**Kick-off: driverless counterbalanced forklift truck, laser-guided**

A dairy wants its pallets moved between the floor, conveyors and store by a fleet that needs no drivers. We will build 150 trucks a year. It is a mid-priced truck: cost counts, but a stopped truck costs the customer more.

**Work**
- Carry 1,500 kg at 600 mm from the fork face.
- Take 1,200 × 800 mm pallets with 100 mm high openings from the floor, and set them down at up to 1,250 mm.
- Lift the full load at 150 mm/s or faster.
- Set the fork centres anywhere from 350 to 650 mm with nobody present.
- Correct a pallet that stands 80 mm off line, either way and at any of those spacings, without moving the truck.
- Travel at 1.5 m/s in both directions, empty and laden, on dry, level concrete.
- Work 8 hours on a charge. The site charges at 48 V. Nothing may gas or need topping up near food.

**Fit**
- At most 1,350 mm wide, 3,250 mm long with forks and 3,100 mm high.
- At most 4,200 kg empty, for the site's floors.
- The navigation reflectors hang in a band 2,700 to 2,800 mm above the floor.
- It arrives by crane, on a four-leg sling.

**Safety**
- See people ahead, behind and along the flanks. Stop buttons must be within reach at the front and the rear.
- If power fails, the truck brakes and the load stays up. A fitter must then be able to lower the load and tow the truck.

**Our shop**
We cut, machine and weld steel plate. At this volume there is no money for moulds, dies or casting patterns. Two fitters and a hoist do the final assembly.

## Design

## What the load asks of the truck

The fork face stands 185 mm ahead of the front axle, so the load's centre is 785 mm ahead. I estimate the truck at 3,300 kg, with its centre of mass 630 mm behind the axle and about 600 mm high.

- Tipping: 3,300 × 630 / (1,500 × 785) = 1.8 times the load's moment.
- Drive wheel, empty: 3,300 × 630 / 1,200 = 1,730 kg, or 17 kN.
- Drive wheel, laden: (3,300 × 630 − 1,500 × 785) / 1,200 = 750 kg, or 7.4 kN.
- Each front wheel, laden: (47.1 − 7.4) / 2 = 19.9 kN, and 21.2 kN on one side with the load shifted 100 mm. The treads are rated for 2,400 kg, or 23.5 kN. At 3,700 kg that side carries 22.1 kN, and about 23.3 kN in a forks-first stop: too close, so choose stronger treads unless the weighed truck is lighter.

The light drive wheel when laden is the awkward case, because it is also the only braked wheel.

## Choosing the layout

| Choice | Taken | Rejected, and why |
|---|---|---|
| Drive | One steered, driven rear wheel; two free front wheels | Two driven front wheels: their housings have 118 mm inside, and the traction motor's flange alone is 266 mm across. Wider housings would take the forks' width. |
| Lift | Central ram of 675 mm stroke, doubled by two leaf chains | Direct ram of 1,350 mm stroke: closed, its top stands at about 1,730 mm, and raised at 3,080 mm. That leaves 20 mm under the 3,100 mm limit for whatever joins it to the carriage. |
| Side shift | Fixed rails carry the load; a light frame slides both forks along them | Rails that shift with the forks: between housings 960 mm apart, ±80 mm and 8 mm of clearance a side leave 784 mm of rail, enough for fork centres of 684 mm. But the load would need a second set of slides. |
| Counterweight | Flame-cut slabs | One casting: it needs a pattern. |

## Weight where it helps

Five slabs of 900 × 248 × 60 mm (105 kg each) lie under the battery. Eight more hang round the drive wheel, where they press the tyre down. The 750 kg battery tray is ballast too. Its cells are sealed LiFePO4, which neither gas nor need water; vented lead-acid fails the brief on both.

## Lifting 1,350 mm with one mast stage

The fork tops travel from 58 to 1,408 mm. Four 88.4 mm rollers run in two channels that end at 1,956 mm, so no inner mast is needed. Eight M20 bolts hold the mast to the front bulkhead. The payload pulls the upper four with about 14.7 × 0.98 / 1.35 = 11 kN, and a 25 mm plate behind the bulkhead takes this to both side plates.

Payload and carriage, which I estimate at 300 kg with its forks, weigh 17.7 kN. The 63 mm ram carries twice that, at 2 × 17,700 / 3,117 = 11.4 MPa, or 114 bar. The pump's 19 L/min lifts at 200 mm/s. Each chain breaks at 67 kN and carries 8.8 kN.

## Forks between the wheel housings

The rails are 944 mm long and pass the housings with 8 mm each side. Bronze shoes hang the forks on the upper rail, and the lower shoes float, because welded rails are never exactly parallel. Two opposed cylinders set the spacing; racks and pinions keep the forks in step. Set screws stop the shoes so that each fork stays 25 mm inside the housings. A ±80 mm shift at 650 mm centres needs 325 + 80 + 50 + 25 = 480 mm from the middle to each housing, which makes the truck 1,247 mm wide. With housings at 462 mm the shift would end at 62 mm.

## What each axis needs and gets

| Axis | Need | Available |
|---|---|---|
| Traction | 2% rolling drag: 0.94 kN × 0.1525 m = 144 N m | 4 kW motor, 24:1: 340 N m, 1.7 m/s |
| Steering on the spot | 0.7 × 17 kN × 0.04 m = 476 N m; about 530 if the truck comes out at 3,700 kg | 750 W motor, 50:1 and 110/20 teeth: 560 N m, 900 N m at peak |
| Lift | 17.7 kN | 21 kN rated; 24.9 kN at the 160 bar relief |
| Side shift, laden | About 63 kN on the shoes × 0.12 = 7.6 kN | 40/22 cylinder: 10 kN |
| Fork spacing, empty | Under 2 kN on each fork's shoes × 0.12 = 0.24 kN | 32/22 cylinders: 6 kN each |

The drive gearbox is rated for 28 kN of wheel load. It hangs from a four-point slewing bearing, so the motor above stands still and its leads never twist.

## Stopping on one wheel

The 32 N m spring brake gives 32 × 24 / 0.1525 = 5.0 kN at the tyre. Travelling forks first and laden, braking also lifts weight off that tyre, and grip ends at 0.7 × 7.4 / (1 + 0.7 × 0.6 / 1.2) = 3.8 kN. That is 0.8 m/s²: 1.4 m to stop from 1.5 m/s, and 0.63 m from 1 m/s. I hold this one case to 1 m/s. For 1.5 m/s the front scanner's field must reach 3.4 m: 1.5 m to the fork tips, 0.45 m rolled in about 0.3 s before the brake bites, and the 1.4 m stop. The scanners are therefore bought with a 5.5 m protective field. Measure that stop before the controller allows the speed.

## Pieces and processes at 150 a year

| Family | Material | Process |
|---|---|---|
| Chassis, cheeks, mast plates | S355, some S235 | Laser or flame cutting, tapping, welding |
| Mast uprights | S355 channel | Sawing, tapping |
| Fork rails | S355 flat bar | Sawing, T-slot milling |
| Upper shoes, wear strips | Phosphor bronze | Sawing, milling |
| Axles, hubs, sheaves | 42CrMo4, C45 | Turning |
| Steering gears | 42CrMo4 | Turning, hobbing |
| Valve block | 6061-T6 | Milling |
| Covers, brackets | DC01, S235 | Laser cutting, folding or rolling |
| Line pulleys | Acetal | Turning |

Plates are cut flat and bent or rolled along straight lines, with no formed shells. Bores that must line up are welded in on mandrels. Forks, motors, gearboxes, cylinders, chains, valves, battery and sensors are bought.

## Hoses and cables to a moving carriage

Four hoses and a lead pass over a pulley on the left of the ram's head, and four cables over one on the right. Both rise at half the carriage's speed, so no line hangs slack. The hoses bend at 59 mm radius, which is tight for a 13 mm hose; their life must be tested. They are SAE 100R17 hoses of 6 mm bore, which take a 50 mm bend at 210 bar; the pulley gives them 52 mm on the inside. There is no room to enlarge it: it passes the mast's upper cross plate by 11 mm.

## Building and servicing it

1. Weld and paint the chassis; fit ballast and front wheels.
2. Fit pump, tank and power panel. Bring the complete drive in through the rear door, onto two dowels.
3. Lower in the deck with controls and valves.
4. Build the mast with its carriage on a line of its own, then bolt it on.
5. Fit the forks and roof, roll the battery in from the side, and close the covers.

The drive leaves by the same door with the roof in place.

## Check against the brief

| Target | Verdict |
|---|---|
| 1,500 kg at 600 mm | Met on static moment (1.8); tilt tests to be done |
| Floor pallets; 1,250 mm | Floor met: 58 mm. A pallet on a 1,250 mm surface needs about 1,372 of the 1,408 mm. The blades alone sag 12 mm at the tips; the sag of shanks, carriage and mast must be worked out before release |
| Lift 150 mm/s | Met: 200 mm/s |
| Fork centres 350–650 mm | Met: 300 to 750 mm |
| ±80 mm correction | ±80 mm at 650 mm centres on nominal sizes only, with nothing left for tolerances: the shoe stops must move outward; ±100 mm up to 610 |
| 1.5 m/s | Met empty and laden drive wheel first; **missed** laden forks first: 1 m/s |
| 8 hours, 48 V | 19.2 kWh, fully drained, allows 2.4 kW on average; duty and reserve to be worked out, then to be tested. Charging met: pads for 48 V, 150 A |
| No gas, no topping up | Met by the battery; the upper shoes, lift chains, steering gears and the forks' racks and pinions need greasing, to be done away from food |
| Width, length, height | Met: 1,247, 2,922 (key in its switch) and 2,780 mm |
| 4,200 kg | Met on the 3,300 kg estimate. A sum by groups comes nearer 3,700, so weigh the first truck |
| Reflector band | Met: scanner head at 2,734 to 2,780 mm |
| Crane | Two mast eyes and two M20 sockets; lift to be tested. With one rear leg slack, the other lifts 41% of 3,700 kg, or 1,500 kg, and at 45° from upright it pulls 2.1 t; an M20 eye bolt takes 1,200 kg straight up, so two M20 swivel rings rated 2.5 t at any angle must come with each truck; they aren't in the parts list yet. Keep the legs steeper than 45° |
| Seeing people | Three safety scanners; fields to be tested |
| Stop buttons | Met: two beside the mast, 1,527 mm up, two at the rear corners, 1,400 mm up |
| Power failure | Spring brake and closed poppet valves hold; hand lowering screw and brake release fitted; to be tested |
| Mid-priced | Not costed |
| Two fitters and a hoist | Not shown; try it on the first truck |

## Laden travel too slow, hoses turned too tightly

Laden and forks first, the truck is held to 1 m/s, not the 1.5 m/s asked for, until its stop is measured. The four hoses over the pulley also turn at down to 39 mm radius, or 33 mm on the inside, on their way to the cylinders, where their maker asks for 50 mm. The 16 mm pressure hoses turn at down to 50 mm from the pump and 40 mm to the ram, or 42 and 32 mm on the inside, and so thick a hose needs wider turns still. The 16 mm return hose turns at 50 mm too, and the two 11 mm hoses between the spacing cylinders at 34 mm, or 29 mm on the inside. All nine runs must be laid out again, with wider turns or more elbows. Neither change is in the model that follows. The hoses hold up its release: a burst hose can hurt someone, and so can a lesser lifting ring.

design.py (build123d, millimetres) builds the pieces and their assembly, and ends with product, the parts list, where each made piece names the folder of its shop programs. Its other words: bodies: what moves as one, the first standing still; joins: how the copies of a body hold; joints: a tree, each at 0 in the pose drawn; stops: copies that meet at the end of a range; couples: gears, screws, belts and cables; followers: pushed along until they touch; rolls: how it runs on the floor; cables: drawn only; order: each copy with the way it comes from, and how far; show: about six seconds of the product at work; along: threaded on before the wire is fixed; carries: the load of its use; yearly: how many are made in a year; spec: the ratings, loads, sizes and flows of such a product; drives: what moves each axis; tools: tool points with their payload; unit: two parts of one bought reducer or screw. Part 1 of 7:

FILE: design.py
"""Counterbalanced laser-guided forklift, 1500 kg at 600 mm.

x runs across, y from the front axle to the rear, z up from the floor; the forks point to -y.
Plates are drawn flat, from the datum that their sizes are given from.
"""

import math
from functools import cache

from build123d import *


SIDES = (-1, 1)
LEFT, RIGHT, FRONT, BACK, DOWN, UP = (Vector(v) for v in ((-1, 0, 0), (1, 0, 0), (0, -1, 0), (0, 1, 0), (0, 0, -1), (0, 0, 1)))
CLEAR = {3: 3.4, 4: 4.5, 5: 5.5, 6: 6.6, 8: 9, 10: 11, 12: 13.5, 16: 17.5, 20: 22}  # ISO 273 medium
PITCH = {3: 0.5, 4: 0.7, 5: 0.8, 6: 1, 8: 1.25, 10: 1.5, 12: 1.75, 16: 2, 20: 2.5}
G14, G38, PIPE_PITCH = 13.16, 16.66, 1.337  # ISO 228 ports G1/4 and G3/8


def grid(us, vs):
    return [(u, v) for v in vs for u in us]


def both(size, middle=0):
    return middle - size, middle + size


def polar(radius, count, start=0, centre=(0, 0)):
    turns = [math.radians(start + 360 * k / count) for k in range(count)]
    return [(centre[0] + radius * math.cos(a), centre[1] + radius * math.sin(a)) for a in turns]


def tan(degrees):
    return math.tan(math.radians(degrees))


# Chassis
HALF, INNER, TOP = 618, 480, 1685  # half the width, inner face of a wheel housing, roof
PLATE, THICK, HEAVY, SHEET, SKIN = 10, 20, 30, 3, 2
HOUSING_X, HOUSING_GAP = (HALF + INNER) / 2, HALF - INNER - 2 * PLATE
INSIDE = HALF - PLATE
SKIRT_Z, SILL_Z, SIDE_END = 25, 158, 1030
TOE_Y, TOE_Z, TOE_R, TOE_SLOPE = -157, 226, 90, 25
KNEE_Y, KNEE_R, LEAN, CROWN_R = -7, 30, 7, 5
KNEE_Z = TOE_Z + (KNEE_Y - TOE_Y) * tan(TOE_SLOPE)
BULKHEAD_Y, FLOOR_Z, FLOOR_Y, TONGUE_X = 195, 35, 100, 330
HOUSING_END = BULKHEAD_Y + PLATE
BAY_Y, BAY_WALL = (464, 840), 6  # the battery bay
BACK_Y = BAY_Y[1] + PLATE
DECK_Z, DECK_T, DECK_Y, DECK_X = 1200, 6, 235, 548
DECK_SCREW_X = both(500)
ROOF_T, ROOF_SCREW_Y, ROOF_BAR_SCREW_X = 5, (260, 620, 980), both(150)
EAVES = TOP - ROOF_T
LEDGE, LEDGE_WALL, LEDGE_HOLE = 40, 6, 24
REAR, TAPER, TAPER_Y, CORNER_R = 1497, 25, 1075, 100
DRIVE_Z = 410  # underside of the drive plate, and hem of the dark covers
BAY_FLOOR = DRIVE_Z + HEAVY
BUMPER_T, RIB_X, RIB_END, RIB_H = 6, 290, 1400, 48
POST_X, POST_W, POST_D, POST_WALL, POST_HOLE = 315, 60, 40, 6, 15  # the drive comes out between the posts
POST_SCREW_Z, POSTS = (480, 1060, 1620), grid(both(POST_X), [REAR - POST_D / 2])
TIP_BLOCK_X, TIP_BLOCK_Y = INNER + PLATE + HEAVY, (880, 1090)
TONGUE_SLOTS, BULKHEAD_SPARES, CHEEK_SPARES = grid(both(150) + both(275), [172]), grid([-198], (1077, 1205)), [(-53, 42), (-30, 61), (-9, 42)]
HOSE_WINDOW = (176, 400), (1275, 1468)
CABLE_WINDOW_X, CABLE_WINDOW_W, CABLE_WINDOW_Z = 450, 130, (1110, 1340)
STOP_CABLE_HOLES, CABLE_HOLE = grid(both(435), [1470]), 20
SCANNER_CABLE_HOLES, SCANNER_CABLE_HOLE = grid(both(440), [1240]), 50

# Covers
SEAM_Z, STRIP_SCREW_X, STRIP_SCREW_Z, TOE_SCREW_Z, CROWN_SCREW_Y = 460, 45, (369, 482, 940, 1474), 49, 187
TAB_W, TOE_SLOT_Z = 34, 409
KNOCKOUT_X, KNOCKOUT_Z, SLIT = 36, (-28, 46), 2.2  # from the slots; the laser's narrowest slit
PANEL_Y, PANEL_EDGE = (436, 876), 10
PANELS = {"Sill panel": (160, 332), "Battery panel": (372, 1198), "Cabinet panel": (1202, 1632)}
OPENING_Y, OPENINGS_Z = (466, 838), ((190, 305), (388, 1180), (1225, 1605))
PLUG_WINDOW = (594, 717), (1081, 1171)
COVER_EDGE_Y, COVER_SCREWS = 912, [(950, 590), (1000, 1120)]
GRILLE, GRILLE_D, GRILLE_PITCH = (998, 505), 104, 10
FAN_Z, FAN_HOLES, VENT_Z = 1450, 52.5, (560, 760)
REAR_STOP_Y, REAR_STOP_Z, KEY_AT, PENDANT_AT, PANEL_THREAD = 1290, 1400, (-200, 1250), (200, 1250), 22

# Front wheels
WHEEL_D, WHEEL_W, HUB_D = 254, 100, 200
AXLE_Z = WHEEL_D / 2
SEAT_PRESS = 0.02  # interference of a bearing or bush in its seat
AXLE_D, AXLE_HEAD_D, AXLE_HEAD_T, AXLE_SCREW_R, BOSS_D = 45, 86, 5, 36, 58
WHEEL_BEARING = AXLE_D, 100, 25  # 6309
SHIM, JIG_PLAY = 2, 0.2  # shims are chosen to suit the welded gap; the jig holds two welded bores in line to 0.2
BOSS_L = PLATE + (HOUSING_GAP - WHEEL_W) / 2 - SHIM - 0.1

# Ballast and battery
SLAB, SLABS, SLAB_BOLT_X, BALLAST_ROD = (900, 248, 60), 5, both(300), 350
TAIL_X, TAIL_Y, TAIL_T, TAILS, TAIL_NOTCH, WHEEL_ROOM = (25, 400), (1060, 1476), 50, 4, 1275, 213
TAIL_RODS, TAIL_ROD, TAIL_TUBE = ((350, 1095), (350, 1340), (200, 1390)), 310, (40, 8)
TAIL_TOP = SILL_Z + TAILS * TAIL_T
BAY_MID = sum(BAY_Y) / 2
BATTERY, BATTERY_Z = (1030, 353, 627), 390
TRACK_H, TRACK_ROLLERS, TRACK_SCREW_X = 35, [100 * (k - 4.5) for k in range(10)], (-400, 0, 400)
RAIL_ANGLE, RAIL_WALL, RAIL_HOLE, BATTERY_STOP_W, BATTERY_STOP_H = 60, 10, 35, 40, 70
BATTERY_PLAY, BATTERY_CLAMPS, BATTERY_CLAMP_L = 8, grid(both(100), [52]), 60  # two screws in each stop take up the play, and trays of +-10
BATTERY_STOP_X = BATTERY[0] / 2 + BATTERY_PLAY + BATTERY_STOP_W / 2
BATTERY_RAIL_Z = BATTERY_Z - TRACK_H
PLUG_AT, PLUG_SCREWS = (-432, *(sum(span) / 2 for span in PLUG_WINDOW)), grid([105], both(48))
TERMINALS, TERMINAL_Z = grid([-540], both(132)), 560
CONTACT_Z, CONTACT_SCREWS, PAD_X, PAD_SCREWS = 290, grid(both(105), [0]), both(45), grid(both(15), [0])
CONTACT_BASE_T, CRIMP_X, CRIMP_D, CRIMP_HOLE = 14, both(16), 11, 13  # each pad's crimp barrel reaches through the base to its lead

# Drive and steering
WHEELBASE, TYRE_D, TYRE_W = 1200, 305, 120
DRIVE_AT = 0, WHEELBASE
DRIVE_HOLE_D, CARRIER_D = 470, 560
CARRIER_BOLTS, CARRIER_DOWELS, DOWEL_D, DOWEL_L = polar(256, 8, 22.5), polar(256, 2, 90), 12, 40
CARRIER_TOP = BAY_FLOOR + HEAVY
SLEW_BORE, SLEW_D, SLEW_W, SLEW_RACE, PILOT_T = 160, 295, 35, 228, 3
PILOT_D, PILOT_BORE, PILOT_L = SLEW_RACE - 16, 60, 10
SLEW_INNER_BOLTS, SLEW_OUTER_BOLTS = polar(92, 8, 22.5), polar(135, 8)
SLEW_Z = BAY_FLOOR - PILOT_T - SLEW_W
STEER_MODULE, RING_TEETH, STEER_TEETH, RING_W, RING_BORE, RING_RECESS = 3, 110, 20, 30, 90, 3
RING_Z, RING_BOLTS = SLEW_Z - RING_W, polar(63, 6)
RING_LIP, RING_LIP_H = (SLEW_D + 0.04, 312), 3  # centres the gear on the slewing bearing
STEER_X = -STEER_MODULE * (RING_TEETH + STEER_TEETH) / 2
STEER_PINION_W, STEER_SHAFT, STEER_KEY, STEER_NOSE = 32, 25, 8, 70
STEER_BACKLASH, KEYWAY_TO = 0.1, STEER_SHAFT / 2 + 3.3
STEER_BOLTS, MOTOR_BOLTS, MOTOR_SPIGOT = polar(56, 4, 45), polar(120, 4, 45), 100
STEER_SEATS, FEELER_W = grid((STEER_X, -STEER_X), [0]), 12  # the steering motor, and the encoder that feels the ring gear
COUNTER_X, SPUR_RATIO, BEVEL_RATIO, OUTPUT_D = 105, 4, 6, 60
SPUR_R = COUNTER_X / (1 + SPUR_RATIO)  # of the motor's pinion
WHEEL_BOLTS, WHEEL_DISC_X = polar(50, 6), (20, 35)
MOTOR_H, SHIELD_H, BRAKE_H = 230, 60, 55
BRAKE_BOLTS, ENCODER_SCREWS = polar(66, 3, 90), polar(34, 2)

# Hydraulics
PUMP_AT, PUMP_STAND, STAND_T, STAND_FOOT = (415, 1030), (190, 240, 170), 8, 50
PUMP_MOUNTS, MOUNT_H, PUMP_FLANGE_SCREWS = grid(both(72), both(66)), 20, grid([0], both(52))
STAND_BOLTS = grid(both(65), both(PUMP_STAND[1] / 2 + 32))
TANK_AT, TANK = (-410, 1020), (200, 240, 420)
TANK_FILTER, TANK_FILLER, TANK_OUTLET, PUMP_PORTS = (0, -55), (0, 70), (-75, 60), grid(both(20), [-85])
TANK_BOLTS = grid(both(70), both(TANK[1] / 2 + 24))
MANIFOLD_AT, MANIFOLD = (285, DECK_Y, 1275), (90, 80, 225)
STATIONS = [25 + 35 * k for k in range(6)]  # from below: shift left, forks open, forks close, shift right, lift, lower
WAYS = 3, 3, 3, 3, 2, 2
CAVITIES = {3: ((17.5, 18.3), (15.87, 32.4), (14.27, 43.3)), 2: ((17.5, 18.3), (12.7, 29.4))}  # SAE 08-3 and 08-2: (bore, depth)
VALVE_THREAD, VALVE_PITCH, VALVE_THREAD_L, VALVE_SEAT = 19.05, 25.4 / 16, 11, 20.6  # 3/4-16 UNF
SEAT_ANGLE, SEAT_DEPTH, VALVE_NECK = 15, 2.5, 16.74  # SAE J1926-1 size 08 port, which its O-ring -908 fills to 82 %
SEAT_FOOT = VALVE_SEAT - 2 * SEAT_DEPTH * tan(SEAT_ANGLE)
UPPER_PORT, LOWER_PORT, LEAD_IN, STEP_FLAT = 14.3, 28.6, 30, 0.15  # depths of a cavity's side ports; the cones between its bores are 30 degrees
GALLERIES, GALLERY_D = grid(both(22), [MANIFOLD[1] - (UPPER_PORT + LOWER_PORT) / 2]), 15  # pressure, tank
FEEDS = grid([MANIFOLD[1] - LOWER_PORT], STATIONS[:4]) + [(MANIFOLD[1] - UPPER_PORT, STATIONS[4])]
DRAINS = grid([MANIFOLD[1] - UPPER_PORT], STATIONS[:4] + STATIONS[5:])
CROSS_D, CROSS_PLUG, CROSS_SEAT, CROSS_THREAD_L = 6, 8, (13, 4), 11
WORK_D, PORT_DEPTH, LINK_Y, LINK_D = 10, 14, 28, 8  # the link joins the lowering valve and the sensor to the ram's port
MANIFOLD_SCREWS, MANIFOLD_FEET = grid([13], (42.5, 147.5)), grid([35], (18, 62))
ELBOW_STEM, ELBOW_ARM, ELBOW_TURN = 57, 62, 40
NIPPLE_ARM, TWIN_STEP, TWIN_TURN = 52, 22, 25

# Electrics
SINK_X, SINK_Z, SINK_T = 330, (930, 1600), 12
SINK_BOLTS = grid(both(SINK_X - 18), (SINK_Z[0] + 20, SINK_Z[1] - 20))
INVERTERS, INVERTER_SCREWS = grid((-200, 0, 200), [1070]), grid(both(63), both(103))
CONTACTOR_AT, FUSE_AT, CONVERTER_AT = (-90, 1300), (-230, 1300), (150, 1300)
CONTROL_FUSE_AT, CHARGING_FUSE_AT, CHARGING_CONTACTOR_AT, PRECHARGE_RELAY_AT, PRECHARGE_RESISTOR_AT = grid((-290, -230, -90, 10, 80), [1490])
SWITCHGEAR_SCREWS, CONVERTER_SCREWS = grid([0], both(55)), grid(both(98), both(45))
CONTROL_X, CONTROL_Y, CONTROL_H, CONTROL_FOOT, CONTROL_T = -400, (470, 830), 390, 60, 5
CONTROL_FEET = grid([CONTROL_X + 38], (510, 790))
DIN_AT, DIN_L, DIN_SCREWS = (650, 1520), 350, grid(both(168), [0])
DIN_MODULES = {  # y, width
    "Safety controller": (527, 100), "Brake relay": (590, 22.5), "Valve relay": (614, 22.5), "Lift relay": (633, 12.5), "Lowering relay": (647, 12.5),
    "Output module": (690, 70), "Network switch": (751, 50), "Circuit breaker": (800, 45),
}
COMPUTER_AT, COMPUTER_SCREWS = (555, 1330), grid(both(55), both(88))
BOARD_AT, BOARD, BOARD_T, STANDOFF = (735, 1330), (130, 90), 1.6, 10
BOARD_HOLES = grid(both(BOARD[0] / 2 - 5), both(BOARD[1] / 2 - 5))
BOARD_OUTPUTS, BOARD_FEED_X, BOARD_TERMINAL_Y = [18 * (k - 2.5) for k in range(6)], 42, 38
SPEAKER_X, SPEAKER_SCREWS = 603, grid(both(30), [-42])

# Mast
MAST_X, MAST_Y, MAST_Z, MAST_WALL = (336, 408), (40, 165), (48, 1956), 18
TRACK_Y = sum(MAST_Y) / 2
UPPER_CROSS_Z, LOWER_CROSS_Z = (1480, 1623), (79, 312)
CROSS_X = MAST_X[1] - 12
MID_CROSS_Z, YOKE_Z = (570, 700), 640
UPPER_BOLTS, LOWER_BOLTS = grid((-151, -75, 75, 151), [1554]), grid(both(120), (153, 254))
RECESS_D, RECESS_DEPTH = 48, 16
BACKING_T, BACKING_EDGE, BEAM_H = 25, 40, 120
LUG_X, LUG_T, LUG_Z, EYE_D, EYE_Z, TIE_H = 486, 15, 1778, 52, 1816, 42
TIE_SCREW_X = 312
HOSE_BAR, HOSE_BAR_Z, HOSE_BAR_SCREWS = (260, 38, 8), 1459, grid((-95, 0, 95), [0])
DUCT_X, DUCT_Z, DUCT, DUCT_SCREW_Z = -280, (780, 1253), (40, 25), (820, 1000)
DUCT_HOLE_Z, DUCT_HOLE, HUB_AT, HUB_SCREWS = 1228, 34, (-250, 500), grid([0], both(52))

# Ram, head and chains
LIFT = (-350, 1000)
RAM_Y, RAM_D, RAM_BORE, RAM_ROD, RAM_Z = 85, 80, 63, 50, (220, 1145)
RAM_BASE, RAM_PORT, PISTON = 70, 40, 40
RAM_GLAND_L, GUSSET_T = 49, 15
FOOT_Z, FOOT_T, FOOT_R, YOKE_R = 195, 40, 50, 52
HEAD_Z, HEAD_D, HEAD_FLAT, HEAD_X = 1363, 64, 26, 44
SPIGOT_D, SPIGOT_L = 30, 20
CHAIN_X, CHAIN_PITCH, CHAIN_W, LINK_H, WRAP_LINKS, LEG_LINKS = 68, 15.875, 27, 15, 11, 21
CHAIN_R = CHAIN_PITCH / 2 / math.sin(math.pi / 2 / WRAP_LINKS)
CHAIN_PIN_D, CHAIN_PIN_L = 5.9, 27.7
SHEAVE_D, SHEAVE_TREAD, SHEAVE_W, SHEAVE_GROOVE, SHEAVE_FLARE = 118, 95.3, 40, 29.1, (1.5, 4)  # ISO 4347: the groove is 1.05 pins wide
SHEAVE_BEARING = 35, 72, 27  # 3207
BORE_CLIP_GROOVE = 75, 2.65  # DIN 472 72 x 2.5
PULLEY_X, PULLEY_D, PULLEY_BORE, GROOVE_PITCH, GROOVE_W, GROOVE_ROOT, PULLEY_RIM = 90, 137, 25, 19, 15, 104, 13.5
GROOVES = {-1: 5, 1: 4}
PULLEY_L = {side: 2 * PULLEY_RIM + (count - 1) * GROOVE_PITCH for side, count in GROOVES.items()}
HEAD_ENDS = {side: PULLEY_X + length + 0.6 for side, length in PULLEY_L.items()}
HOOD_Z, SADDLE_X, SADDLE_W, SADDLE_SCREWS, GUARD_T = 73.1, 45, 70, both(26), 6
ANCHOR_H, ANCHOR_STUD, MAST_STUD, ANCHOR_Z = 42, 24, 120, 725  # the mast's anchors draw down 50 and let out 12
HOSE_D, CABLE_D, LEAD_D = 13, 10, 8
STRAND_R = (GROOVE_ROOT + GROOVE_W - 1) / 2
CLAMP_X, CLAMP_SCREWS, MAST_CLAMP_Z, CARRIAGE_CLAMP_Z = PULLEY_X + 0.3 + PULLEY_L[-1] / 2, both(55), 920, 675

# Carriage
CHEEK_X, CHEEK_BACK, CHEEK_WAIST, CHEEK_Z = 310, 150, -49, (417, 945)  # the shift frame passes before the waist
ROLLER_D, ROLLER_Z, STUB_D, STUB_PROUD = 88.4, (475, 880), 50, 9  # each stub is welded all round on both faces of its cheek, throat 5
END_STOP, END_STOP_SCREWS = (80, 30, 40), both(22)
END_STOP_Z = [z + travel + way * (ROLLER_D + END_STOP[1]) / 2 for z, travel, way in zip(ROLLER_Z, LIFT, SIDES)]
BAR_Y, BAR_Z, BAR_D, BAR_LEAD = -18, (625, 842), 30, 0.5
WEB_Y, WEB_Z = -25, both(20, CARRIAGE_CLAMP_Z)
RAIL_BEAM, RAIL_BEAM_OUT = (60, 20), 18  # on edge behind each rail, clear of the strip's screws
TIE_T, TIE_BACK, TIE_NOTCH_R = 30, 50, 58
TIE_TAPER_X, TIE_END_Y = 100, 2  # the tie's ends are narrow, so that the rollers' twist of the cheeks stays out of its seams
KEEPER_D, KEEPER_T = 44, 5
CAM_Y, CAM_Z, CAM_X = -2, (650, 690), 445
WIRE_ARM_Y, WIRE_ARM_T, WIRE_ARM_Z = 144, 8, 1012
SHIFT, SHIFT_Z, SHIFT_LUG_X, SHIFT_LUG_T = 100, 788, 110, 40
SHIFT_BARREL, SHIFT_D, SHIFT_BORE = 310, 50, 40
BUSH_D, BUSH_L, BUSH_LUG_R, BUSH_FLANGE = 34, 25, 23, (42, 2)
BUSH_X = CHEEK_X - SHIFT - BUSH_L

# Rails, shift frame and positioner. The rails belong to the carriage and carry the load; the light frame between them
# holds both spacing cylinders and the pinions, and shifts the two forks together along the rails, at any height.
RAIL_X, RAIL_Y, RAIL_H, RAIL_Z = 472, (-123, -73), 76, (463, 907)
RAIL_GAP = RAIL_Z[0] + RAIL_H / 2, RAIL_Z[1] - RAIL_H / 2
TIE_TOP = RAIL_Z[0] - RAIL_BEAM_OUT - RAIL_BEAM[1] / 2  # tie, beam and bottom rail are welded into one girder, which hangs from the chains
SHOE_STOPS = grid(both(461), [-101])  # behind the lips: they keep the forks 25 inside the toes, and the full shift for centres up to 610
MOUTH, LIP, SLOT, SLOT_DEPTH = 34, 14, 54, 38
STRIP_H, STRIP_T, STRIP_SCREWS, STRIP_GROOVE = 25, 8, (-352, 0, 352), (3, 1)
STRIP_WEAR = 1  # the screws' heads lie this far under the face that the shoes slide on
LIP_HOLES = grid(both(55), both(26))
RAIL_HOLE_Y, STANDOFF_X, STANDOFF_L, SENSOR_BAR_SCREW_X = -98, (-370, 0, 370), 105, both(50)
FRAME_POST_X, FRAME_POST_FRONT, FRAME_POST_Z = 325, RAIL_Y[0] + 2, (RAIL_GAP[0] + 4, RAIL_GAP[1] - 4)
FRAME_TIE_H, FRAME_TIE_Z, FRAME_BACK = 70, (635, 830), RAIL_Y[1] + THICK  # behind the cylinders
CYLINDER_Y, CYLINDER_Z, CYLINDER_D, CYLINDER_BORE, CYLINDER_ROD, CYLINDER_END = -99, {-1: 827, 1: 686}, 46, 32, 22, 76
GLAND_L, BASE_L, PORT_IN, PORT_H, NIPPLE_H = 25, 30, 38, 30, 27
GEAR_MODULE, GEAR_TEETH, GEAR_W, GEAR_Z, GEAR_Y, SLEEVE_D, GEAR_BACKLASH = 2.5, 28, 20, 574, -99, 18, 0.15
GEAR_PITCH, GEAR_R = math.pi * GEAR_MODULE, GEAR_MODULE * GEAR_TEETH / 2
GEAR_X = 5.5 * GEAR_PITCH
RACK_TEETH, RACK_H, RACK_START, RACK_SCREWS, RACK_SCREW_Y = 61, 22, 40, both(11), -11.5
RACK_LINE = GEAR_R + 0.5  # with 0.7 to each guide, a rack follows its fork's play without binding
RACK_BACK = RACK_LINE - GEAR_MODULE + RACK_H
GEARBOX_X, GUIDE_H, GUIDE_D, GUIDE_SCREW_X, GEAR_LID_T = 80, 14, 22, (-40, 0, 40), 8
GUIDE_Z = RACK_BACK + 0.7 + GUIDE_H / 2
COVER_X, COVER_Y, COVER_Z, COVER_RETURN = 448, (-130, 12), 950, 55
COVER_TOP = RAIL_Z[1] + RAIL_H / 2 + STANDOFF_L + SHEET
COVER_NOTCH, COVER_SLOTS = (-389, 126, 963), grid(both(66), [992])
COVER_LUG_AT, COVER_LUG_T = (-107, 967), 6
BOX_AT, BOX, BOX_FOOT = (254, -50), (180, 110, 88), 11
BOX_SCREWS = grid(both(70), both(30))
ENTRY = (203, 251), (-101, -53)  # the cables come up through the cover into the box
SENSOR_BAR, SENSOR_BAR_Y, PALLET_SENSOR_X, PALLET_SENSOR_Z = (144, 37), -122, both(37), 402
WIRE_ENCODER, WIRE_ENCODER_SCREWS = (56, 50, 64), grid([0], both(40))
WIRE_TAB, WIRE_TAB_EYE, WIRE_END_H, WIRE_WAY = (16, 50, 6), 42, 8, 12  # each draw wire runs straight along its axis, to the eye of a tab
SHIFT_ENCODER_AT, HEIGHT_ENCODER_AT = (RAIL_Y[1] + WIRE_TAB_EYE, 545), (-225, 620)

# Forks
FORK_X, FORK_W, FORK_T, FORK_L, FORK_FACE, FORK_Z, SHANK_TOP = 225, 100, 40, 1200, -185, 408, 947
FORK_TAPER, FORK_TIP, TIP_W, TIP_L, HEEL_R, HEEL_BACK_R = 520, 14, 50, 60, 16, 25
FORK_BOLTS = grid(both(33), (544, 719, 894, 924))
SPREAD = (-75, 150)  # each fork, outward: centres 300 to 750
CARRIER_Y = FORK_FACE + FORK_T + THICK
SHOE_L, SHOE_SCREWS, EAR_H = 160, (-15, 15, 82), 60
SHOE_NECK, SHOE_KEY, SHOE_LEAD = MOUTH - 2, 4, 2
KEY_GROOVE, GREASE_Z, GREASE_WAY, GREASE_DEPTH = SHOE_NECK + 0.1, 8, 4, 15
ROD_LUG_X, ROD_LUG_H = 152, 40
PAD_T, CARRIER_TOP_SCREWS = GEAR_Y - GEAR_W - CARRIER_Y, both(20)
SPACING_SENSOR_AT, SPACING_REACH, SPACING_BRACKET_W = (CYLINDER_Y - 6, CYLINDER_Z[-1] - ROD_LUG_H / 2 - WIRE_TAB_EYE), 48, 32
SPACING_BRACKET_SCREWS, POST_SCREW_Z = grid(both(9), [21]), both(29, SPACING_SENSOR_AT[1])
SPACING_SCREWS = [(SPACING_SENSOR_AT[0] + y, SPACING_SENSOR_AT[1] + z) for y, z in SPACING_BRACKET_SCREWS]

# Sensors and lamps
SCANNER, SCANNER_Z, SCANNER_Y = (112, 112, 156), 36, 100
SCANNER_SIDE_HOLES, SCANNER_BACK_HOLES = grid((5, 30), [92]), grid((-40, 0, 40), [100])
SCANNER_BRACKET_T, SCANNER_BRACKET_SCREWS = 4, grid(both(25), [SCANNER_Z + 92])
CORNER_AT, CORNER_Z, CORNER_TURN = (523, 1175), 57, 135  # each corner scanner sweeps its whole flank and the rear
SCANNER_GUARD_Z, SCANNER_GUARD_R, CORNER_LAP_Y = (38, 53), 55, 1040
READER_X, READER_Y, READER_Z, READER = -180, 95, 134, (65, 60, 60)
READER_SCREWS, READER_BRACKET_SCREWS, READER_BRACKET_Z = grid(both(18), [0]), grid([READER_X + 20], (115, 145)), (58, 160)
SWITCH_AT, SWITCH_SCREWS = (45, 352), grid([13], both(11))
LEVER_PIVOT, LEVER_ROLLER = (-28, -12), (-50, -36)  # the cam pushes the roller 12 back, which turns the lever 25 degrees
SENSOR_RAIL_X, SENSOR_RAIL_Z, SENSOR_RAIL, SENSOR_RAIL_SCREW_Z = 380, (172, 585), (40, 10), (300, 380)
BUFFER_Z, PHOTOCELL_Z, PHOTOCELL_X, PHOTOCELL_SCREWS = (190, 567), 240, (419, 443), grid([0], both(15))
PHOTOCELL_PLATE_SCREWS = grid([SENSOR_RAIL_X], both(14, PHOTOCELL_Z))
RAIL_PLATE, RAIL_PLATE_AT, RAIL_PLATE_SCREWS = (62, 64), (SENSOR_RAIL_X, 519), grid(both(14), both(24))
FOOT_PLATE_AT, FOOT_PLATE_SCREWS = (374, 71), grid(both(24), [8])
TOE_SENSOR_AT, TOE_SENSOR_SCREWS = (30, 66), grid([8], both(16))
STOP_X, STOP_Y, STOP_Z, STOP_BOX, STOP_PLATE_T = 523, 82, 1527, 68, 4
STOP_SCREWS = [(-20, -27), (20, 27)]
TOWER_AT, TOWER_D, TOWER_BASE, LAMP_H = grid(both(440), [900]), 57, 82, 49
ANTENNA_AT = (-540, 1050)
POLE_Y, POLE_D, POLE_WALL, POLE_TOP, POLE_HOLE_Z, POLE_HOLE_D = 1073, 100, 3, 2524, 1911, 25
FLANGE_X, FLANGE_Y, FLANGE_T, CAP_Z = 91, (950, 1135), 12, 2058
FLANGE_BOLTS = grid(both(66), (975, 1115))
CONSOLE_SCREW_Y = (1000, 1085)
HOLDER_Y, HOLDER_SCREWS = 960, grid([990], (1850, 1960))
SCREEN_Z, SCREEN_CABLE_X, SCREEN_SCREWS = 1930, 65, grid(both(62), both(45))
ARM_X, ARM_T = 335, 6
NAV_SCREWS, OBSTACLE_X, OBSTACLE_SCREWS = grid(both(46), both(48)), (-275, -125, 275), grid(both(28), [0])


def edge_y(z):
    """The leaning front edge of a wheel housing."""
    return KNEE_Y + (z - KNEE_Z) * tan(LEAN)


def shifted(places, by):
    return [(u + by[0], v + by[1]) for u, v in places]


def panel_screws(name):
    low, high = PANELS[name][0] + PANEL_EDGE, PANELS[name][1] - PANEL_EDGE
    return grid((PANEL_Y[0] + PANEL_EDGE, PANEL_Y[1] - PANEL_EDGE), (low, (low + high) / 2, high) if name == "Battery panel" else (low, high))


def clamp_screws(z):
    return [(side * CLAMP_X + x, z) for side in SIDES for x in CLAMP_SCREWS]


LEAN_OUT = FRONT.rotate(Axis.X, -LEAN)
FRONT_EDGE = [(TOE_Y, SKIRT_Z), (TOE_Y, TOE_Z, TOE_R), (KNEE_Y, KNEE_Z, KNEE_R), (edge_y(TOP), TOP, CROWN_R)]
TAB_SEATS = [(TOE_Y, TOE_SCREW_Z, FRONT), *((edge_y(z), z, LEAN_OUT) for z in STRIP_SCREW_Z), (CROWN_SCREW_Y, TOP, UP)]
CORNER = HALF - (REAR - TAPER_Y) * tan(TAPER)
REAR_EDGE = [(INSIDE, SIDE_END + 1), (HALF, SIDE_END + 1), (HALF, TAPER_Y, CORNER_R), (CORNER, REAR, CORNER_R)]
BUMPER_Y = REAR - 7
REAR_STOP = Plane(Vector(HALF - (REAR_STOP_Y - TAPER_Y) * tan(TAPER), REAR_STOP_Y, REAR_STOP_Z), z_dir=RIGHT.rotate(Axis.Z, TAPER))
CORNER_SCANNERS = [Pos(side * CORNER_AT[0], CORNER_AT[1], CORNER_Z) * Rot(0, 0, side * CORNER_TURN) for side in SIDES]


# Features that many pieces share


def outline(*corners):
    """A face through corners (u, v), rounded where they are given as (u, v, radius)."""
    points, arcs = [Vector(c[0], c[1]) for c in corners], []
    for k, (corner, here) in enumerate(zip(corners, points)):
        back, on = (points[k - 1] - here).normalized(), (points[(k + 1) % len(points)] - here).normalized()
        radius, half = corner[2] if len(corner) > 2 else 0, math.radians(back.get_angle(on)) / 2
        reach = radius / math.tan(half)
        arcs.append((here + back * reach, here + (back + on).normalized() * (radius / math.sin(half) - radius), here + on * reach) if radius else (here,))
    edges = []
    for before, arc in zip(arcs[-1:] + arcs, arcs):
        edges += [Edge.make_line(before[-1], arc[0])] if (arc[0] - before[-1]).length > 1e-6 else []
        edges += [Edge.make_three_point_arc(*arc)] if len(arc) == 3 else []
    face = Face(Wire(edges))
    return face if face.normal_at().Z > 0 else -face


def rectangle(us, vs, radius=0):
    return outline(*((u, v, radius) for u, v in ((us[0], vs[0]), (us[1], vs[0]), (us[1], vs[1]), (us[0], vs[1]))))


def symmetric(*half):
    return outline(*half, *((-u, *rest) for u, *rest in reversed(half)))


def folded(thickness, *path):
    """The section of a bent sheet that lies to the left of the path; a bend is (u, v, inner radius)."""
    points = [Vector(p[0], p[1]) for p in path]
    ways = [(b - a).normalized() for a, b in zip(points, points[1:])]
    near, far = [], []
    for given, point, before, after in zip(path, points, ways[:1] + ways, ways + ways[-1:]):
        across = UP.cross(before + after).normalized()
        other = point + across * thickness / across.dot(UP.cross(after))
        left = before.cross(after).Z > 0
        near.append((point.X, point.Y, *(r + thickness * left for r in given[2:])))
        far.append((other.X, other.Y, *(r + thickness * (not left) for r in given[2:])))
    return outline(*near, *reversed(far))


def slab(face, thickness, plane=Plane.XY, mode=Mode.ADD):
    extrude(plane * face, amount=thickness, dir=plane.z_dir, mode=mode)


def block(xs, ys, zs, radius=0, mode=Mode.ADD):
    slab(rectangle(xs, ys, radius), zs[1] - zs[0], Plane.XY.offset(zs[0]), mode)


def turned(*profile, plane=Plane.XY, mode=Mode.ADD):
    """Revolves (radius, height) about the plane's normal."""
    revolve(plane * (Plane.XZ * outline(*profile)), Axis(plane.origin, plane.z_dir), mode=mode)


def pegs(places, d, height, plane=Plane.XY, mode=Mode.ADD):
    add([Solid.make_cylinder(d / 2, height, Plane(plane.from_local_coords(p), z_dir=plane.z_dir)) for p in places], mode=mode)


def hexagon(flats, zs, mode=Mode.ADD):
    slab(outline(*polar(flats / math.sqrt(3), 6)), zs[1] - zs[0], Plane.XY.offset(zs[0]), mode)


def holes(places, d, depth, plane=Plane.XY):
    """Drilled from the plane along its normal."""
    pegs(places, d, depth, plane, Mode.SUBTRACT)


def countersunk(places, size, depth, plane, sunk=0):
    """Holes for ISO 10642 screws, whose heads lie flush in the plane, or sunk under it."""
    head, hole = 1.12 * size + sunk, CLEAR[size] / 2
    for place in places:
        turned((0, 0), (head, 0), (hole, head - hole), (hole, depth), (0, depth), plane=Plane(plane.from_local_coords(place), z_dir=plane.z_dir), mode=Mode.SUBTRACT)


def lead_in(places, d, edge, plane):
    """Chamfers the mouths of bores that run from the plane along its normal."""
    for place in places:
        turned((0, 0), (d / 2 + edge, 0), (d / 2, edge), (0, edge), plane=Plane(plane.from_local_coords(place), z_dir=plane.z_dir), mode=Mode.SUBTRACT)


def seam(d, z):
    """The joint between a cylinder's tube and its gland."""
    turned((d / 2, z - 0.8), (d / 2 - 0.8, z), (d / 2, z + 0.8), mode=Mode.SUBTRACT)


def at_z(z, way=1):
    """A plane that is read in (x, y); way -1 looks down, and is then read in (y, x)."""
    return Plane((0, 0, z), x_dir=RIGHT if way > 0 else BACK, z_dir=UP * way)


def at_x(x):
    """Read in (y, z), toward +x."""
    return Plane.YZ.offset(x)


def at_y(y):
    """Read in (x, z), toward -y."""
    return Plane.XZ.offset(-y)


def swapped(places):
    return [(v, u) for u, v in places]


def tube_profile(bore, d, zs, edge=0.5):
    a, b = zs
    return [(bore / 2 + edge, a), (d / 2 - edge, a), (d / 2, a + edge), (d / 2, b - edge), (d / 2 - edge, b), (bore / 2 + edge, b), (bore / 2, b - edge), (bore / 2, a + edge)]


def tube(bore, d, zs, edge=0.5):
    turned(*tube_profile(bore, d, zs, edge))


def gear(module, teeth, backlash):
    """An involute wheel of 20 degrees with a tooth on +x."""
    pitch, angle = module * teeth / 2, math.radians(20)
    base, root, tip = pitch * math.cos(angle), pitch - 1.25 * module, pitch + module
    involute = lambda r: math.tan(a := math.acos(min(base / r, 1))) - a
    half = lambda r: (math.pi * module / 2 - backlash) / (2 * pitch) + involute(pitch) - involute(r)
    point = lambda r, a: Vector(r * math.cos(a), r * math.sin(a))
    start, edges = max(base, root), []
    radii = [start + (tip - start) * (k / 5) ** 1.5 for k in range(6)]
    for k in range(teeth):
        mid, gap = math.tau * k / teeth, math.pi / teeth
        for side in SIDES:
            edges.append(Edge.make_spline([point(r, mid + side * half(r)) for r in radii]))
            edges += [Edge.make_line(point(root, mid + side * half(start)), point(start, mid + side * half(start)))] if start > root else []
        edges.append(Edge.make_three_point_arc(*(point(tip, mid + s * half(tip)) for s in (-1, 0, 1))))
        edges.append(Edge.make_three_point_arc(*(point(root, mid + gap + s * (gap - half(start))) for s in (-1, 0, 1))))
    return Face(Wire(edges))


def angle_bar(leg, wall, length):
    slab(outline((0, 0), (leg, 0), (leg, wall), (wall, wall), (wall, leg), (0, leg)), length, at_z(-length / 2))


# Chassis


def make_side_plate():
    notch_y, notch_z = GRILLE[0] - GRILLE_D / 2 - 2, both(GRILLE_D / 2 + 4, GRILLE[1])
    with BuildPart() as plate:
        speaker_notch = (SIDE_END, notch_z[1]), (notch_y, notch_z[1], 30), (notch_y, notch_z[0], 30), (SIDE_END, notch_z[0])
        slab(outline(*FRONT_EDGE, (SIDE_END, TOP), *speaker_notch, (SIDE_END, SILL_Z), (HOUSING_END, SILL_Z, 30), (HOUSING_END, SKIRT_Z)), PLATE)
        for opening in OPENINGS_Z:
            slab(rectangle(OPENING_Y, opening, 1 if opening[0] < BATTERY_Z < opening[1] else 10), PLATE, mode=Mode.SUBTRACT)
        holes([(0, AXLE_Z)], BOSS_D + 0.4, PLATE)
        holes(polar(AXLE_SCREW_R, 2, 90, (0, AXLE_Z)), 5, PLATE)
        holes([place for name in PANELS for place in panel_screws(name)] + COVER_SCREWS, 6, PLATE)
    return plate.part


def make_inner_cheek():
    with BuildPart() as cheek:
        keel = (HOUSING_END, SILL_Z + PLATE), (TIP_BLOCK_Y[1], SILL_Z + PLATE), (TIP_BLOCK_Y[1], FLOOR_Z), (HOUSING_END, FLOOR_Z)
        slab(outline(*FRONT_EDGE, (HOUSING_END, TOP), *keel, (HOUSING_END, SKIRT_Z)), PLATE)
        holes([(0, AXLE_Z)], BOSS_D + 0.4, PLATE)
        holes(shifted(TOE_SENSOR_SCREWS, TOE_SENSOR_AT) + CHEEK_SPARES, 4, PLATE)
    return cheek.part


def make_floor_plate():
    with BuildPart() as floor:
        slab(symmetric((TONGUE_X, FLOOR_Y, 10), (TONGUE_X, BULKHEAD_Y - 20, 10), (INNER, BULKHEAD_Y - 20), (INNER, BACK_Y + 15)), THICK)
        holes([(0, SCANNER_Y)], SCANNER[0] - 12, THICK)
        holes(grid(SLAB_BOLT_X, [BAY_MID]), 20, THICK)
        for x, y in TONGUE_SLOTS:
            slab(rectangle(both(32, x), both(7.5, y), 7.5), THICK, mode=Mode.SUBTRACT)
    return floor.part


def make_front_bulkhead():
    with BuildPart() as wall:
        slab(rectangle(both(INNER), (FLOOR_Z + THICK, TOP)), PLATE)
        slab(rectangle(*HOSE_WINDOW, 20), PLATE, mode=Mode.SUBTRACT)
        holes(UPPER_BOLTS + LOWER_BOLTS, CLEAR[20], PLATE)
        holes(STOP_CABLE_HOLES, CABLE_HOLE, PLATE)
        holes([(DUCT_X, DUCT_HOLE_Z)], DUCT_HOLE, PLATE)
        holes(shifted(HOSE_BAR_SCREWS, (0, HOSE_BAR_Z)) + grid([DUCT_X], DUCT_SCREW_Z) + clamp_screws(MAST_CLAMP_Z), 6, PLATE)
        holes(shifted(HUB_SCREWS, HUB_AT) + BULKHEAD_SPARES, 4, PLATE)
    return wall.part


def make_upper_nut_plate():
    with BuildPart() as plate:
        slab(rectangle(both(INSIDE), both(BEAM_H / 2, UPPER_BOLTS[0][1])), BACKING_T)
        holes(UPPER_BOLTS, 20, BACKING_T)
    return plate.part


def make_lower_nut_plate():
    (x0, z0), (x1, z1) = LOWER_BOLTS[0], LOWER_BOLTS[-1]
    with BuildPart() as plate:  # behind the bulkhead
        slab(rectangle((x0 - BACKING_EDGE, x1 + BACKING_EDGE), (z0 - BACKING_EDGE, z1 + BACKING_EDGE), 10), BACKING_T)
        holes(LOWER_BOLTS, 20, BACKING_T)
    return plate.part


def make_mast_ledge():
    """Carries and centres the mast while its bolts go in"""
    low, seat, horn = FLOOR_Z + THICK, LOWER_CROSS_Z[0], CROSS_X + 0.5
    with BuildPart() as ledge:
        slab(outline((MAST_X[0], low), (horn + 28, low), (horn + 28, seat + 26), (horn + 9, seat + 26), (horn, seat + 9), (horn, seat), (MAST_X[0], seat)), THICK)
    return ledge.part


def make_bay_wall():
    with BuildPart() as wall:
        slab(rectangle(both(INSIDE), (SILL_Z + PLATE, DECK_Z)), BAY_WALL)
    return wall.part


def make_rear_bulkhead():
    with BuildPart() as wall:
        ledge_notch = (INSIDE, EAVES - LEDGE - 1), (INSIDE - LEDGE - 1, EAVES - LEDGE - 1), (INSIDE - LEDGE - 1, EAVES)
        slab(symmetric((INNER, FLOOR_Z + THICK), (INNER, SILL_Z + PLATE), (INSIDE, SILL_Z + PLATE), *ledge_notch), PLATE)
        for x in both(CABLE_WINDOW_X):
            slab(rectangle(both(CABLE_WINDOW_W / 2, x), CABLE_WINDOW_Z, 20), PLATE, mode=Mode.SUBTRACT)
        holes(SINK_BOLTS, 8, PLATE)
    return wall.part


def make_sill():
    with BuildPart() as sill:
        block(both(HOUSING_GAP / 2), (HOUSING_END, SIDE_END), (0, PLATE))
    return sill.part


def make_wheel_box_wall():
    with BuildPart() as wall:
        block(both(HOUSING_GAP / 2), (SKIRT_Z, SILL_Z + PLATE), (0, PLATE))
    return wall.part


def make_strip_tab():
    with BuildPart() as tab:
        block(both(HOUSING_GAP / 2), both(TAB_W / 2), (0, PLATE))
        holes(grid(both(STRIP_SCREW_X), [0]), 8, PLATE)
    return tab.part


def make_axle_boss():
    with BuildPart() as boss:
        tube(AXLE_D + JIG_PLAY, BOSS_D, (0, BOSS_L))
    return boss.part


def make_tip_block():
    with BuildPart() as pad:
        slab(rectangle(TIP_BLOCK_Y, (SKIRT_Z, SILL_Z)), HEAVY)
    return pad.part


def make_drive_plate():
    with BuildPart() as plate:
        slab(symmetric((INSIDE, BACK_Y), *REAR_EDGE), HEAVY)
        holes([DRIVE_AT], DRIVE_HOLE_D, HEAVY)
        holes(SCANNER_CABLE_HOLES, SCANNER_CABLE_HOLE, HEAVY)
        holes(shifted(CARRIER_BOLTS, DRIVE_AT), 16, HEAVY)
        holes(shifted(CARRIER_DOWELS, DRIVE_AT), DOWEL_D, HEAVY)
        holes([(side * x, y) for side in SIDES for x, y in TAIL_RODS], 20, HEAVY)
        holes(shifted(STAND_BOLTS, PUMP_AT) + shifted(TANK_BOLTS, TANK_AT), 10, HEAVY)
        holes([(side * (SPEAKER_X + v), GRILLE[0] + u) for side in SIDES for u, v in SPEAKER_SCREWS], 6, HEAVY)
    return plate.part


def make_drive_rib():
    with BuildPart() as rib:
        slab(outline((BACK_Y, DRIVE_Z), (BACK_Y, SILL_Z), (BACK_Y + 90, SILL_Z), (TAIL_Y[0] - 10, DRIVE_Z - RIB_H, 20), (RIB_END, DRIVE_Z - RIB_H), (RIB_END, DRIVE_Z)), THICK)
    return rib.part


def make_bumper():
    start = HALF - 1, SIDE_END + BUMPER_T * math.sin(math.radians(TAPER))
    corner = start[0] - (BUMPER_Y - start[1]) * tan(TAPER)
    with BuildPart() as bumper:
        slab(folded(BUMPER_T, start, (corner, BUMPER_Y, CORNER_R), (-corner, BUMPER_Y, CORNER_R), (-start[0], start[1])), DRIVE_Z - SILL_Z, at_z(SILL_Z))
        for side in SIDES:  # room for a corner scanner
            along = Plane((side * start[0], start[1], 0), x_dir=BACK.rotate(Axis.Z, side * TAPER), z_dir=RIGHT.rotate(Axis.Z, side * TAPER))
            slab(rectangle((30, 240), (0, CORNER_Z + SCANNER[2] + 12), 10), 4 * BUMPER_T, along.offset(-2 * BUMPER_T), Mode.SUBTRACT)
        holes(shifted(CONTACT_SCREWS, (0, CONTACT_Z)), 6, BUMPER_T, at_y(BUMPER_Y))
        holes([(0, CONTACT_Z)], 50, BUMPER_T, at_y(BUMPER_Y))
    return bumper.part


def corner_bracket(side):
    """Laps onto a tip block, and holds a corner scanner by its back, above the beam."""
    t, back, (_, z) = SCANNER_BRACKET_T, SCANNER[1] / 2, SCANNER_BACK_HOLES[0]
    x, end = TIP_BLOCK_X + t, (CORNER_SCANNERS[1] * Pos(SCANNER[0] / 2, back)).position
    with BuildPart() as bracket:
        slab(folded(t, (x, CORNER_LAP_Y), (x, end.Y + (x - end.X) * tan(CORNER_TURN), 4), (end.X, end.Y)), 65, at_z(CORNER_Z + z - 45))
        holes(SCANNER_BACK_HOLES[1:], CLEAR[5], t, Plane(CORNER_SCANNERS[1] * at_y(back + t).location))
        if side < 0:
            mirror(about=Plane.YZ, mode=Mode.REPLACE)
    return bracket.part


def make_left_corner_bracket():
    return corner_bracket(-1)


def make_right_corner_bracket():
    return corner_bracket(1)


def make_scanner_guard():
    """Under a corner scanner; it is still 5 off the floor when the tip block lands."""
    (inner, outer), (front, back), r = both(SCANNER_GUARD_R, CORNER_AT[0]), both(SCANNER_GUARD_R, CORNER_AT[1]), SCANNER_GUARD_R
    x, y = TIP_BLOCK_X, TIP_BLOCK_Y[1]
    with BuildPart() as guard:
        slab(outline((x - HEAVY, y), (x, y), (x, CORNER_LAP_Y), (x + 15, CORNER_LAP_Y), (outer, front, r), (outer, back, r), (inner, back, r), (inner, front, r)), SCANNER_GUARD_Z[1] - SCANNER_GUARD_Z[0])
    return guard.part


def make_battery_rail():
    with BuildPart() as rail:
        angle_bar(RAIL_ANGLE, RAIL_WALL, 2 * INSIDE - 20)
        holes(grid([RAIL_HOLE], both(BATTERY_STOP_X)), 10, RAIL_WALL, at_y(RAIL_WALL))
        holes(grid([RAIL_HOLE], TRACK_SCREW_X), 8, RAIL_WALL, at_y(RAIL_WALL))
    return rail.part


def ledge(length, screws):
    with BuildPart() as bar:
        angle_bar(LEDGE, LEDGE_WALL, length)
        holes(grid([LEDGE_HOLE], screws), 6, LEDGE_WALL, at_y(LEDGE_WALL))
    return bar.part


def make_deck_ledge():
    return ledge(2 * DECK_X, DECK_SCREW_X)


def make_roof_ledge():
    return ledge(ROOF_SCREW_Y[-1] - ROOF_SCREW_Y[0] + 70, [y - ROOF_SCREW_Y[1] for y in ROOF_SCREW_Y])


def make_roof_bar():
    return ledge(2 * POST_X - POST_W, ROOF_BAR_SCREW_X)


def make_rear_post():
    with BuildPart() as post:
        block(both(POST_W / 2), both(POST_D / 2), (BAY_FLOOR, EAVES - HEAVY), 1.5 * POST_WALL)
        block(both(POST_W / 2 - POST_WALL), both(POST_D / 2 - POST_WALL), (BAY_FLOOR, EAVES), POST_WALL / 2, Mode.SUBTRACT)
        holes(grid(both(POST_HOLE), POST_SCREW_Z), 6, POST_WALL, at_y(POST_D / 2))
    return post.part


def make_crane_socket():
    """Caps a post. For craning it takes an M20 swivel ring (2.5 t at any angle), which levels the truck against the mast's eyes"""
    with BuildPart() as socket:
        block(both(POST_W / 2), both(POST_D / 2), (0, HEAVY), 1.5 * POST_WALL)
        holes([(0, 0)], 20, HEAVY)
    return socket.part


def make_socket_plug():
    with BuildPart() as plug:
        turned((0, -25), (10, -25), (10, 0), (15, 0), (15, 3, 1.5), (0, 3))
        hexagon(8, (-5, 3), Mode.SUBTRACT)
    return plug.part


def make_ballast_slab():
    with BuildPart() as weight:
        block(both(SLAB[0] / 2), both(SLAB[1] / 2), (0, SLAB[2]), 15)
        holes(grid(SLAB_BOLT_X, [0]), 24, SLAB[2])
    return weight.part

def make_tail_slab():
    """Hangs round the drive wheel, where its weight presses the braked tyre hardest."""
    (inner, outer), (front, back) = TAIL_X, TAIL_Y
    flank = lambda y: HALF - 16 - (y - SIDE_END) * tan(TAPER)
    with BuildPart() as weight:
        slab(outline((inner, front), (outer, front, 15), (outer, TAIL_NOTCH, 15), (flank(TAIL_NOTCH), TAIL_NOTCH, 15), (flank(back), back, CORNER_R - 14), (inner, back)), TAIL_T)
        holes([DRIVE_AT], 2 * WHEEL_ROOM, TAIL_T)
        holes(TAIL_RODS, 24, TAIL_T)
    return weight.part


def make_tail_spacer():
    with BuildPart() as spacer:
        pegs([(0, 0)], TAIL_TUBE[0], DRIVE_Z - TAIL_TOP)
        holes([(0, 0)], TAIL_TUBE[0] - 2 * TAIL_TUBE[1], DRIVE_Z - TAIL_TOP)
    return spacer.part


def make_battery():
    """Sealed cells that give off no gas and need no water; the bay has no vents."""
    length, width, height = BATTERY
    with BuildPart() as battery:
        block(both(length / 2), both(width / 2), (0, height - 15), 15)
        block(both(length / 2 - 4), both(width / 2 - 4), (0, height), 11)  # lid
        for side in SIDES:  # pulling eyes
            slab(outline((side * length / 2, 80), (side * (length / 2 + 55), 80, 30), (side * (length / 2 + 55), 140, 30), (side * length / 2, 140)), 12, at_y(6))
        holes(grid(both(length / 2 + 27), [110]), 30, 12, at_y(6))
        for x, y in TERMINALS:  # glands
            block((x - 20, -length / 2), both(20, y), (TERMINAL_Z, TERMINAL_Z + 40))
    return battery.part


def make_battery_track():
    """Drawn from the bay's wall; the guide on that side flares at both ends."""
    half, guide, top = BATTERY[0] / 2 - 5, (BAY_Y[1] - BAY_Y[0] - BATTERY[1]) / 2 - 5, TRACK_H + 25
    with BuildPart() as track:
        slab(folded(SHEET, (-half, 0.5), (40 - half, guide), (half - 40, guide), (half, 0.5)), top)
        block(both(half - 40), (guide, RAIL_ANGLE), (0, SHEET))
        block(both(half - 40), (RAIL_ANGLE - SHEET, RAIL_ANGLE), (0, TRACK_H - 7))
        pegs(grid(TRACK_ROLLERS, [TRACK_H - 15]), 30, RAIL_ANGLE - guide - 2, at_y(RAIL_ANGLE - 1))
        holes(grid(TRACK_SCREW_X, [RAIL_HOLE]), CLEAR[8], SHEET)
    return track.part


def make_battery_stop():
    with BuildPart() as bar:
        block(both(BATTERY_STOP_W / 2), both(BATTERY[1] / 2), (0, BATTERY_STOP_H))
        holes(grid([0], both(BAY_MID - BAY_Y[0] - RAIL_HOLE)), CLEAR[10], BATTERY_STOP_H)
        holes(BATTERY_CLAMPS, 12, BATTERY_STOP_W, at_x(-BATTERY_STOP_W / 2))
    return bar.part


# Covers


def strip_holes(seats):
    for y, z, out in seats:
        holes(grid(both(STRIP_SCREW_X), [0]), CLEAR[8], SHEET, Plane((y, z, (HALF - INNER) / 2), x_dir=UP, z_dir=(out.Y, out.Z, 0)))


def make_toe_cover():
    with BuildPart() as cover:
        slab(folded(SHEET, *FRONT_EDGE[:2], (KNEE_Y, KNEE_Z, KNEE_R - SHEET), (edge_y(SEAM_Z - 1), SEAM_Z - 1)), HALF - INNER)
        strip_holes(TAB_SEATS[:2])
        face = Plane((edge_y(TOE_SLOT_Z), TOE_SLOT_Z, (HALF - INNER) / 2), x_dir=UP, z_dir=(LEAN_OUT.Y, LEAN_OUT.Z, 0))
        for x in both(STRIP_SCREW_X):
            slab(rectangle(both(3.5, x), both(10), 3.5), SHEET, face, Mode.SUBTRACT)
        up = face.y_dir.Y / abs(face.y_dir.Y)
        for x in both(KNOCKOUT_X):  # a knock-out, which hangs on four bridges
            slab(rectangle(both(SLIT / 2, x), sorted((up * (KNOCKOUT_Z[0] + 5), up * KNOCKOUT_Z[1])), SLIT / 2), SHEET, face, Mode.SUBTRACT)
        slab(rectangle(both(KNOCKOUT_X), both(SLIT / 2, up * KNOCKOUT_Z[0]), SLIT / 2), SHEET, face, Mode.SUBTRACT)
    return cover.part


def make_front_strip():
    with BuildPart() as strip:
        slab(folded(SHEET, (edge_y(SEAM_Z + 1), SEAM_Z + 1), FRONT_EDGE[-1], (HOUSING_END, TOP)), HALF - INNER)
        strip_holes(TAB_SEATS[2:])
    return strip.part


def panel(name, window=None):
    with BuildPart() as sheet:
        slab(rectangle(PANEL_Y, PANELS[name], 8), SKIN)
        holes(panel_screws(name), CLEAR[6], SKIN)
        if window:
            slab(rectangle(*window, 10), SKIN, mode=Mode.SUBTRACT)
    return sheet.part


def make_sill_panel():
    return panel("Sill panel")


def make_battery_panel():
    return panel("Battery panel", PLUG_WINDOW)


def make_cabinet_panel():
    return panel("Cabinet panel")


def corner_cover(side):
    """Wraps a rear corner from the side plate to the post."""
    with BuildPart() as cover:
        slab(folded(SKIN, (POST_X + 1, REAR), REAR_EDGE[3], REAR_EDGE[2], (HALF, COVER_EDGE_Y - 10)), TOP - DRIVE_Z, at_z(DRIVE_Z))
        leading_edge = (SIDE_END, TOP), (COVER_EDGE_Y, DRIVE_Z, 30), (SIDE_END, DRIVE_Z)
        slab(outline(*leading_edge, (SIDE_END, DRIVE_Z - 10), (COVER_EDGE_Y - 20, DRIVE_Z - 10), (COVER_EDGE_Y - 20, TOP)), SKIN, at_x(HALF), Mode.SUBTRACT)
        for rise in range(-4 * GRILLE_PITCH - GRILLE_PITCH // 2, 5 * GRILLE_PITCH, GRILLE_PITCH):
            half = round(math.sqrt((GRILLE_D / 2) ** 2 - rise**2))
            slab(rectangle(both(half, GRILLE[0]), both(2.5, GRILLE[1] + rise), 2.5), SKIN, at_x(HALF), Mode.SUBTRACT)
        holes(COVER_SCREWS, CLEAR[6], SKIN, at_x(HALF))
        holes(grid([POST_X + POST_HOLE], POST_SCREW_Z), CLEAR[6], SKIN, at_y(REAR + SKIN))
        holes([(0, 0)], PANEL_THREAD + 0.5, SKIN, REAR_STOP)
        if side < 0:
            mirror(about=Plane.YZ, mode=Mode.REPLACE)
    return cover.part


def make_left_corner_cover():
    return corner_cover(-1)


def make_right_corner_cover():
    return corner_cover(1)
